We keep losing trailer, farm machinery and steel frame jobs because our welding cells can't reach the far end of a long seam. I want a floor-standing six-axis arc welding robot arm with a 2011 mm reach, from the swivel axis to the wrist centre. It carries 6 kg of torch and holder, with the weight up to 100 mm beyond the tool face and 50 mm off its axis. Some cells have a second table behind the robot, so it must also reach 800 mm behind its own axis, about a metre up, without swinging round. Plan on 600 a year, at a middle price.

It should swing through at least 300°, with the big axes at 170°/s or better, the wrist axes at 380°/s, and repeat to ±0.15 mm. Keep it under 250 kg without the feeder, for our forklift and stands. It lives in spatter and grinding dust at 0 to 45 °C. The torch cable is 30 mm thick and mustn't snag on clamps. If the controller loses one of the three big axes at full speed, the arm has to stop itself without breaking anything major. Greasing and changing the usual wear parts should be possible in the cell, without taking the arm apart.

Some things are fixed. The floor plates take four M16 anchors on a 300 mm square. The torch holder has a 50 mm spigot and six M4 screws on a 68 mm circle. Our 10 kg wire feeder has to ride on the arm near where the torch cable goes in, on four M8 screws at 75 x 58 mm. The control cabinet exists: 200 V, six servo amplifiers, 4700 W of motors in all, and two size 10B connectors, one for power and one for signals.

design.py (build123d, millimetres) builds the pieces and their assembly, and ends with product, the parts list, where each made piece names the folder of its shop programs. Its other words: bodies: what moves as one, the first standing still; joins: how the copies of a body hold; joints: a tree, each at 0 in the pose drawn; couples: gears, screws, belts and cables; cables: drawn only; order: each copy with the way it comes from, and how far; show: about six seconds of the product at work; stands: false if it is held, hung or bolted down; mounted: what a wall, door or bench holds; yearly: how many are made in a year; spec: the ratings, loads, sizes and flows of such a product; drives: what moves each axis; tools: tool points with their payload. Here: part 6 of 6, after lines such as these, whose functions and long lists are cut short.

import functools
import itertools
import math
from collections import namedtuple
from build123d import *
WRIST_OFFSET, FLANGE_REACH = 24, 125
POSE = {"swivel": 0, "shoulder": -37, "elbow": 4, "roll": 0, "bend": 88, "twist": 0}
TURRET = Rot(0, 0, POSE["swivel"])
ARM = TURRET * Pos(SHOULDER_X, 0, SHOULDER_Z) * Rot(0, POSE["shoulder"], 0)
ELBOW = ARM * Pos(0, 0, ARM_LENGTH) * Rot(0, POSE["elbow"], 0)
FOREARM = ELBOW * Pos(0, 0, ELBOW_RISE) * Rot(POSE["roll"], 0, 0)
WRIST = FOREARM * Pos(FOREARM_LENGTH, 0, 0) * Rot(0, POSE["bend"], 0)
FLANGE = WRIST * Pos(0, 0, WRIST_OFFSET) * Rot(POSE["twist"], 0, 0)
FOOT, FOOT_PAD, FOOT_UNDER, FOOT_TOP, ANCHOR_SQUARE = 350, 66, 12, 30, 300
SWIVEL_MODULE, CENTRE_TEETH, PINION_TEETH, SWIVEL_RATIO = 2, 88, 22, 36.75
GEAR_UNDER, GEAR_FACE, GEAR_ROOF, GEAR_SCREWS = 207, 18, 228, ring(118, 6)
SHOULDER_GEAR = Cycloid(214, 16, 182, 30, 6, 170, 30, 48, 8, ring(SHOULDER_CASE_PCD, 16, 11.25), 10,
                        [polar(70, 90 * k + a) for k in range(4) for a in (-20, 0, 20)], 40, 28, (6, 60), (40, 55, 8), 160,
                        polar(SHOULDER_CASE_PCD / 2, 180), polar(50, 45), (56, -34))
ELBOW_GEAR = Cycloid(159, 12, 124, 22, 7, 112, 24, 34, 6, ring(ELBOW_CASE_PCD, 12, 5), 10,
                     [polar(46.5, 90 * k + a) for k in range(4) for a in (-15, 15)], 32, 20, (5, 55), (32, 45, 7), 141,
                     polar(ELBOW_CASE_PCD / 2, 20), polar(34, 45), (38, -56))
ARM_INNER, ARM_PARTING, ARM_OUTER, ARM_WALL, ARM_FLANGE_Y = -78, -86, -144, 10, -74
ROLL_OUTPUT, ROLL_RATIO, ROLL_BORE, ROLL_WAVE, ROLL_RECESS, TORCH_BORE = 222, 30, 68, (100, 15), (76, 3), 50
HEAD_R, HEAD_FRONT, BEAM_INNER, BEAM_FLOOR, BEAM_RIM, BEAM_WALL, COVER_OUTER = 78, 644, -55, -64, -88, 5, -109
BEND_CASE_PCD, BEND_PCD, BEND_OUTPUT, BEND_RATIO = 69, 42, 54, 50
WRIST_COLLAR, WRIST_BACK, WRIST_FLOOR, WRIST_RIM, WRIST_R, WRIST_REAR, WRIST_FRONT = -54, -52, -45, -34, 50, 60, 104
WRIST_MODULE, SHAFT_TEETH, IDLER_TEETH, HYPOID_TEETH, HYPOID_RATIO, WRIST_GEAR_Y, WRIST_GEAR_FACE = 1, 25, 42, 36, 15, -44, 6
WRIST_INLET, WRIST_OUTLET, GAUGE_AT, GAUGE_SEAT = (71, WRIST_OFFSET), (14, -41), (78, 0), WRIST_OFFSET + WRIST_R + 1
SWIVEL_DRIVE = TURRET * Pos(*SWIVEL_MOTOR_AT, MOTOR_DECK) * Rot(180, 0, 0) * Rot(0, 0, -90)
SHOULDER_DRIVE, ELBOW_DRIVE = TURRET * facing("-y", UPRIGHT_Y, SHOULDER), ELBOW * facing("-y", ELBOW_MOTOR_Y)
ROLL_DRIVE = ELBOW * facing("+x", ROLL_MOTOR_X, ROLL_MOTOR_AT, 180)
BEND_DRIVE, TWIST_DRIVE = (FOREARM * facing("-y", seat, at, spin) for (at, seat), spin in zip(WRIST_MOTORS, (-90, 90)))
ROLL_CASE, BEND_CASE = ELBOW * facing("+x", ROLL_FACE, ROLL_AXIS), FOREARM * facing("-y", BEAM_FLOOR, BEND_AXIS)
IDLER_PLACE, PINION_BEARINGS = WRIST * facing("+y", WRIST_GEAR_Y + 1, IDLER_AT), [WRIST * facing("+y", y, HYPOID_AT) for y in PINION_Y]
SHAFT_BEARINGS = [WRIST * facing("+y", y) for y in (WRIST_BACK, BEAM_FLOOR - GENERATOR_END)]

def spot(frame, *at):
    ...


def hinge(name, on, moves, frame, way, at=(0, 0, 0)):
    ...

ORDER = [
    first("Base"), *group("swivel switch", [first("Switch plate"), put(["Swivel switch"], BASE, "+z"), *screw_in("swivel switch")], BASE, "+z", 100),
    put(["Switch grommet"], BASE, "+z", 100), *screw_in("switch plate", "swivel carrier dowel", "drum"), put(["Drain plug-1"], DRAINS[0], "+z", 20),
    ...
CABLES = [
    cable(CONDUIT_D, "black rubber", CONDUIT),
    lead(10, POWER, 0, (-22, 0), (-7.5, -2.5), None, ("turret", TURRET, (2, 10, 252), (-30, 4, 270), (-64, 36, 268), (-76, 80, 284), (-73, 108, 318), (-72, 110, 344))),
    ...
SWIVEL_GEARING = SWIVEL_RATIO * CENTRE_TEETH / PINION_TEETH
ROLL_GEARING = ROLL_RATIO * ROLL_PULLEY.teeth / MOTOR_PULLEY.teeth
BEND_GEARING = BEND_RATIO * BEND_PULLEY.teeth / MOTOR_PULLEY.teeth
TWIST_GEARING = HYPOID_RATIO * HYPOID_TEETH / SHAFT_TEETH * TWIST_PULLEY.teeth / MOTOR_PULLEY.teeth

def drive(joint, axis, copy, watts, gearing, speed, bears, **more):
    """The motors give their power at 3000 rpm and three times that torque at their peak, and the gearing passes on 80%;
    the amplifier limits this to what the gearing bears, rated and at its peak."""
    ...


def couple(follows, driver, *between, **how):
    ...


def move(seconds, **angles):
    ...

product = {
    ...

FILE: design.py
    "joints": [
        hinge("swivel", "base", "turret", TURRET, "+z", (0, 0, 160)), hinge("shoulder", "turret", "upper arm", ARM, "+y", (0, ARM_FLANGE_Y, 0)),
        hinge("elbow", "upper arm", "elbow", ELBOW, "+y", (0, ARM_INNER, 0)), hinge("roll", "elbow", "forearm", FOREARM, "+x", (200, 0, 0)),
        hinge("bend", "forearm", "wrist", WRIST, "+y", (0, BEAM_FLOOR + 4, 0)), hinge("twist", "wrist", "flange", FLANGE, "+x", (WRIST_FRONT - 6, 0, 0)),
        hinge("centre gear", "turret", "centre gear", TURRET, "+z", (0, 0, GEAR_ROOF)), hinge("swivel rotor", "turret", "swivel rotor", SWIVEL_DRIVE, "-z"),
        hinge("shoulder rotor", "turret", "shoulder rotor", SHOULDER_DRIVE, "-z"), hinge("elbow rotor", "elbow", "elbow rotor", ELBOW_DRIVE, "-z"),
        hinge("roll generator", "elbow", "roll generator", ROLL_CASE, "+z"), hinge("roll rotor", "elbow", "roll rotor", ROLL_DRIVE, "+z"),
        hinge("bend generator", "forearm", "bend generator", BEND_CASE, "-z"), hinge("bend rotor", "forearm", "bend rotor", BEND_DRIVE, "-z"),
        hinge("hypoid pinion", "wrist", "hypoid pinion", PINION_BEARINGS[1], "+z"), hinge("idler", "wrist", "idler", IDLER_PLACE, "+z"),
        hinge("twist shaft", "wrist", "twist shaft", SHAFT_BEARINGS[0], "+z"), hinge("twist rotor", "forearm", "twist rotor", TWIST_DRIVE, "-z")],
    "couples": [
        couple("centre gear", "swivel", "Swivel reducer input", "Swivel reducer case", ratio=SWIVEL_RATIO, unit=True),
        couple("swivel rotor", "centre gear", "Swivel pinion", "Centre gear", ratio=-CENTRE_TEETH / PINION_TEETH),
        couple("shoulder rotor", "shoulder", "Shoulder input gear", "Shoulder reducer case", ratio=-SHOULDER_GEAR.ratio, unit=True),
        couple("elbow rotor", "elbow", "Elbow input gear", "Elbow reducer carrier", ratio=ELBOW_GEAR.ratio, unit=True),
        couple("roll generator", "roll", "Roll wave generator", "Roll reducer output", ratio=-ROLL_RATIO, unit=True),
        couple("roll rotor", "roll generator", "Motor pulley-1", "Roll pulley", belt="Roll belt-1"),
        couple("bend generator", "bend", "Bend wave generator", "Bend reducer output", ratio=-BEND_RATIO, unit=True),
        couple("bend rotor", "bend generator", "Motor pulley-2", "Bend pulley", belt="Bend belt-1"),
        couple("hypoid pinion", "twist", "Hypoid pinion", "Hypoid ring gear", ratio=HYPOID_RATIO, unit=True),
        couple("idler", "hypoid pinion", "Idler gear", "Wrist gear", ratio=-HYPOID_TEETH / IDLER_TEETH),
        couple("twist shaft", "idler", "Twist shaft", "Idler gear", ratio=-IDLER_TEETH / SHAFT_TEETH),
        couple("twist rotor", "twist shaft", "Motor pulley-3", "Twist pulley", belt="Twist belt-1")],
    "drives": [drive("swivel", "Swivel", 1, 1600, SWIVEL_GEARING, 195, (980, 2450)), drive("shoulder", "Shoulder", 1, 2000, SHOULDER_GEAR.ratio, 180, (1225, 3060)),
               drive("elbow", "Elbow", 1, 750, ELBOW_GEAR.ratio, 205, (412, 1030)), drive("roll", "Roll", 1, 150, ROLL_GEARING, 425, (30, 100)),
               drive("bend", "Wrist", 1, 100, BEND_GEARING, 425, (21, 44)),
               drive("twist", "Wrist", 2, 100, TWIST_GEARING, 629, (8, 12), **{"with": "bend"})],  # limited by the thrust on the hypoid pinion's bearings
    "tools": [{"on": "Tool flange-1", "at": spot(FLANGE, FLANGE_REACH, 0, 0), "payload_kg": 6}],
    "cables": CABLES,
    "order": ORDER,
    "show": [move(1.6, swivel=-45, shoulder=25, elbow=5, roll=35, bend=55, twist=-120),  # down to the start of a seam
             move(1.2, swivel=0, shoulder=5, elbow=30, roll=0, bend=50, twist=0),  # along the seam
             move(1.2, swivel=45, shoulder=25, elbow=5, roll=-35, bend=55, twist=120),
             move(1.2, swivel=70, shoulder=-10, elbow=-30, roll=-100, bend=-45, twist=300),  # clear of the work
             move(1.6, **POSE)],
    "stands": False,
    "mounted": ["Base-1"],
    "spec": {"grams": 217000, "volts": 200, "watts": 4700, "mates": [["Base-1", f"holes {ANCHOR_SQUARE}"], ["Tool flange-1", "PCD 68"]],
             "flows": [{"of": "grease", "bar": 0.3, "in": spot(WRIST, WRIST_INLET[0], WRIST_R - 10, WRIST_INLET[1]), "out": spot(WRIST, *WRIST_OUTLET, 36)}]}}
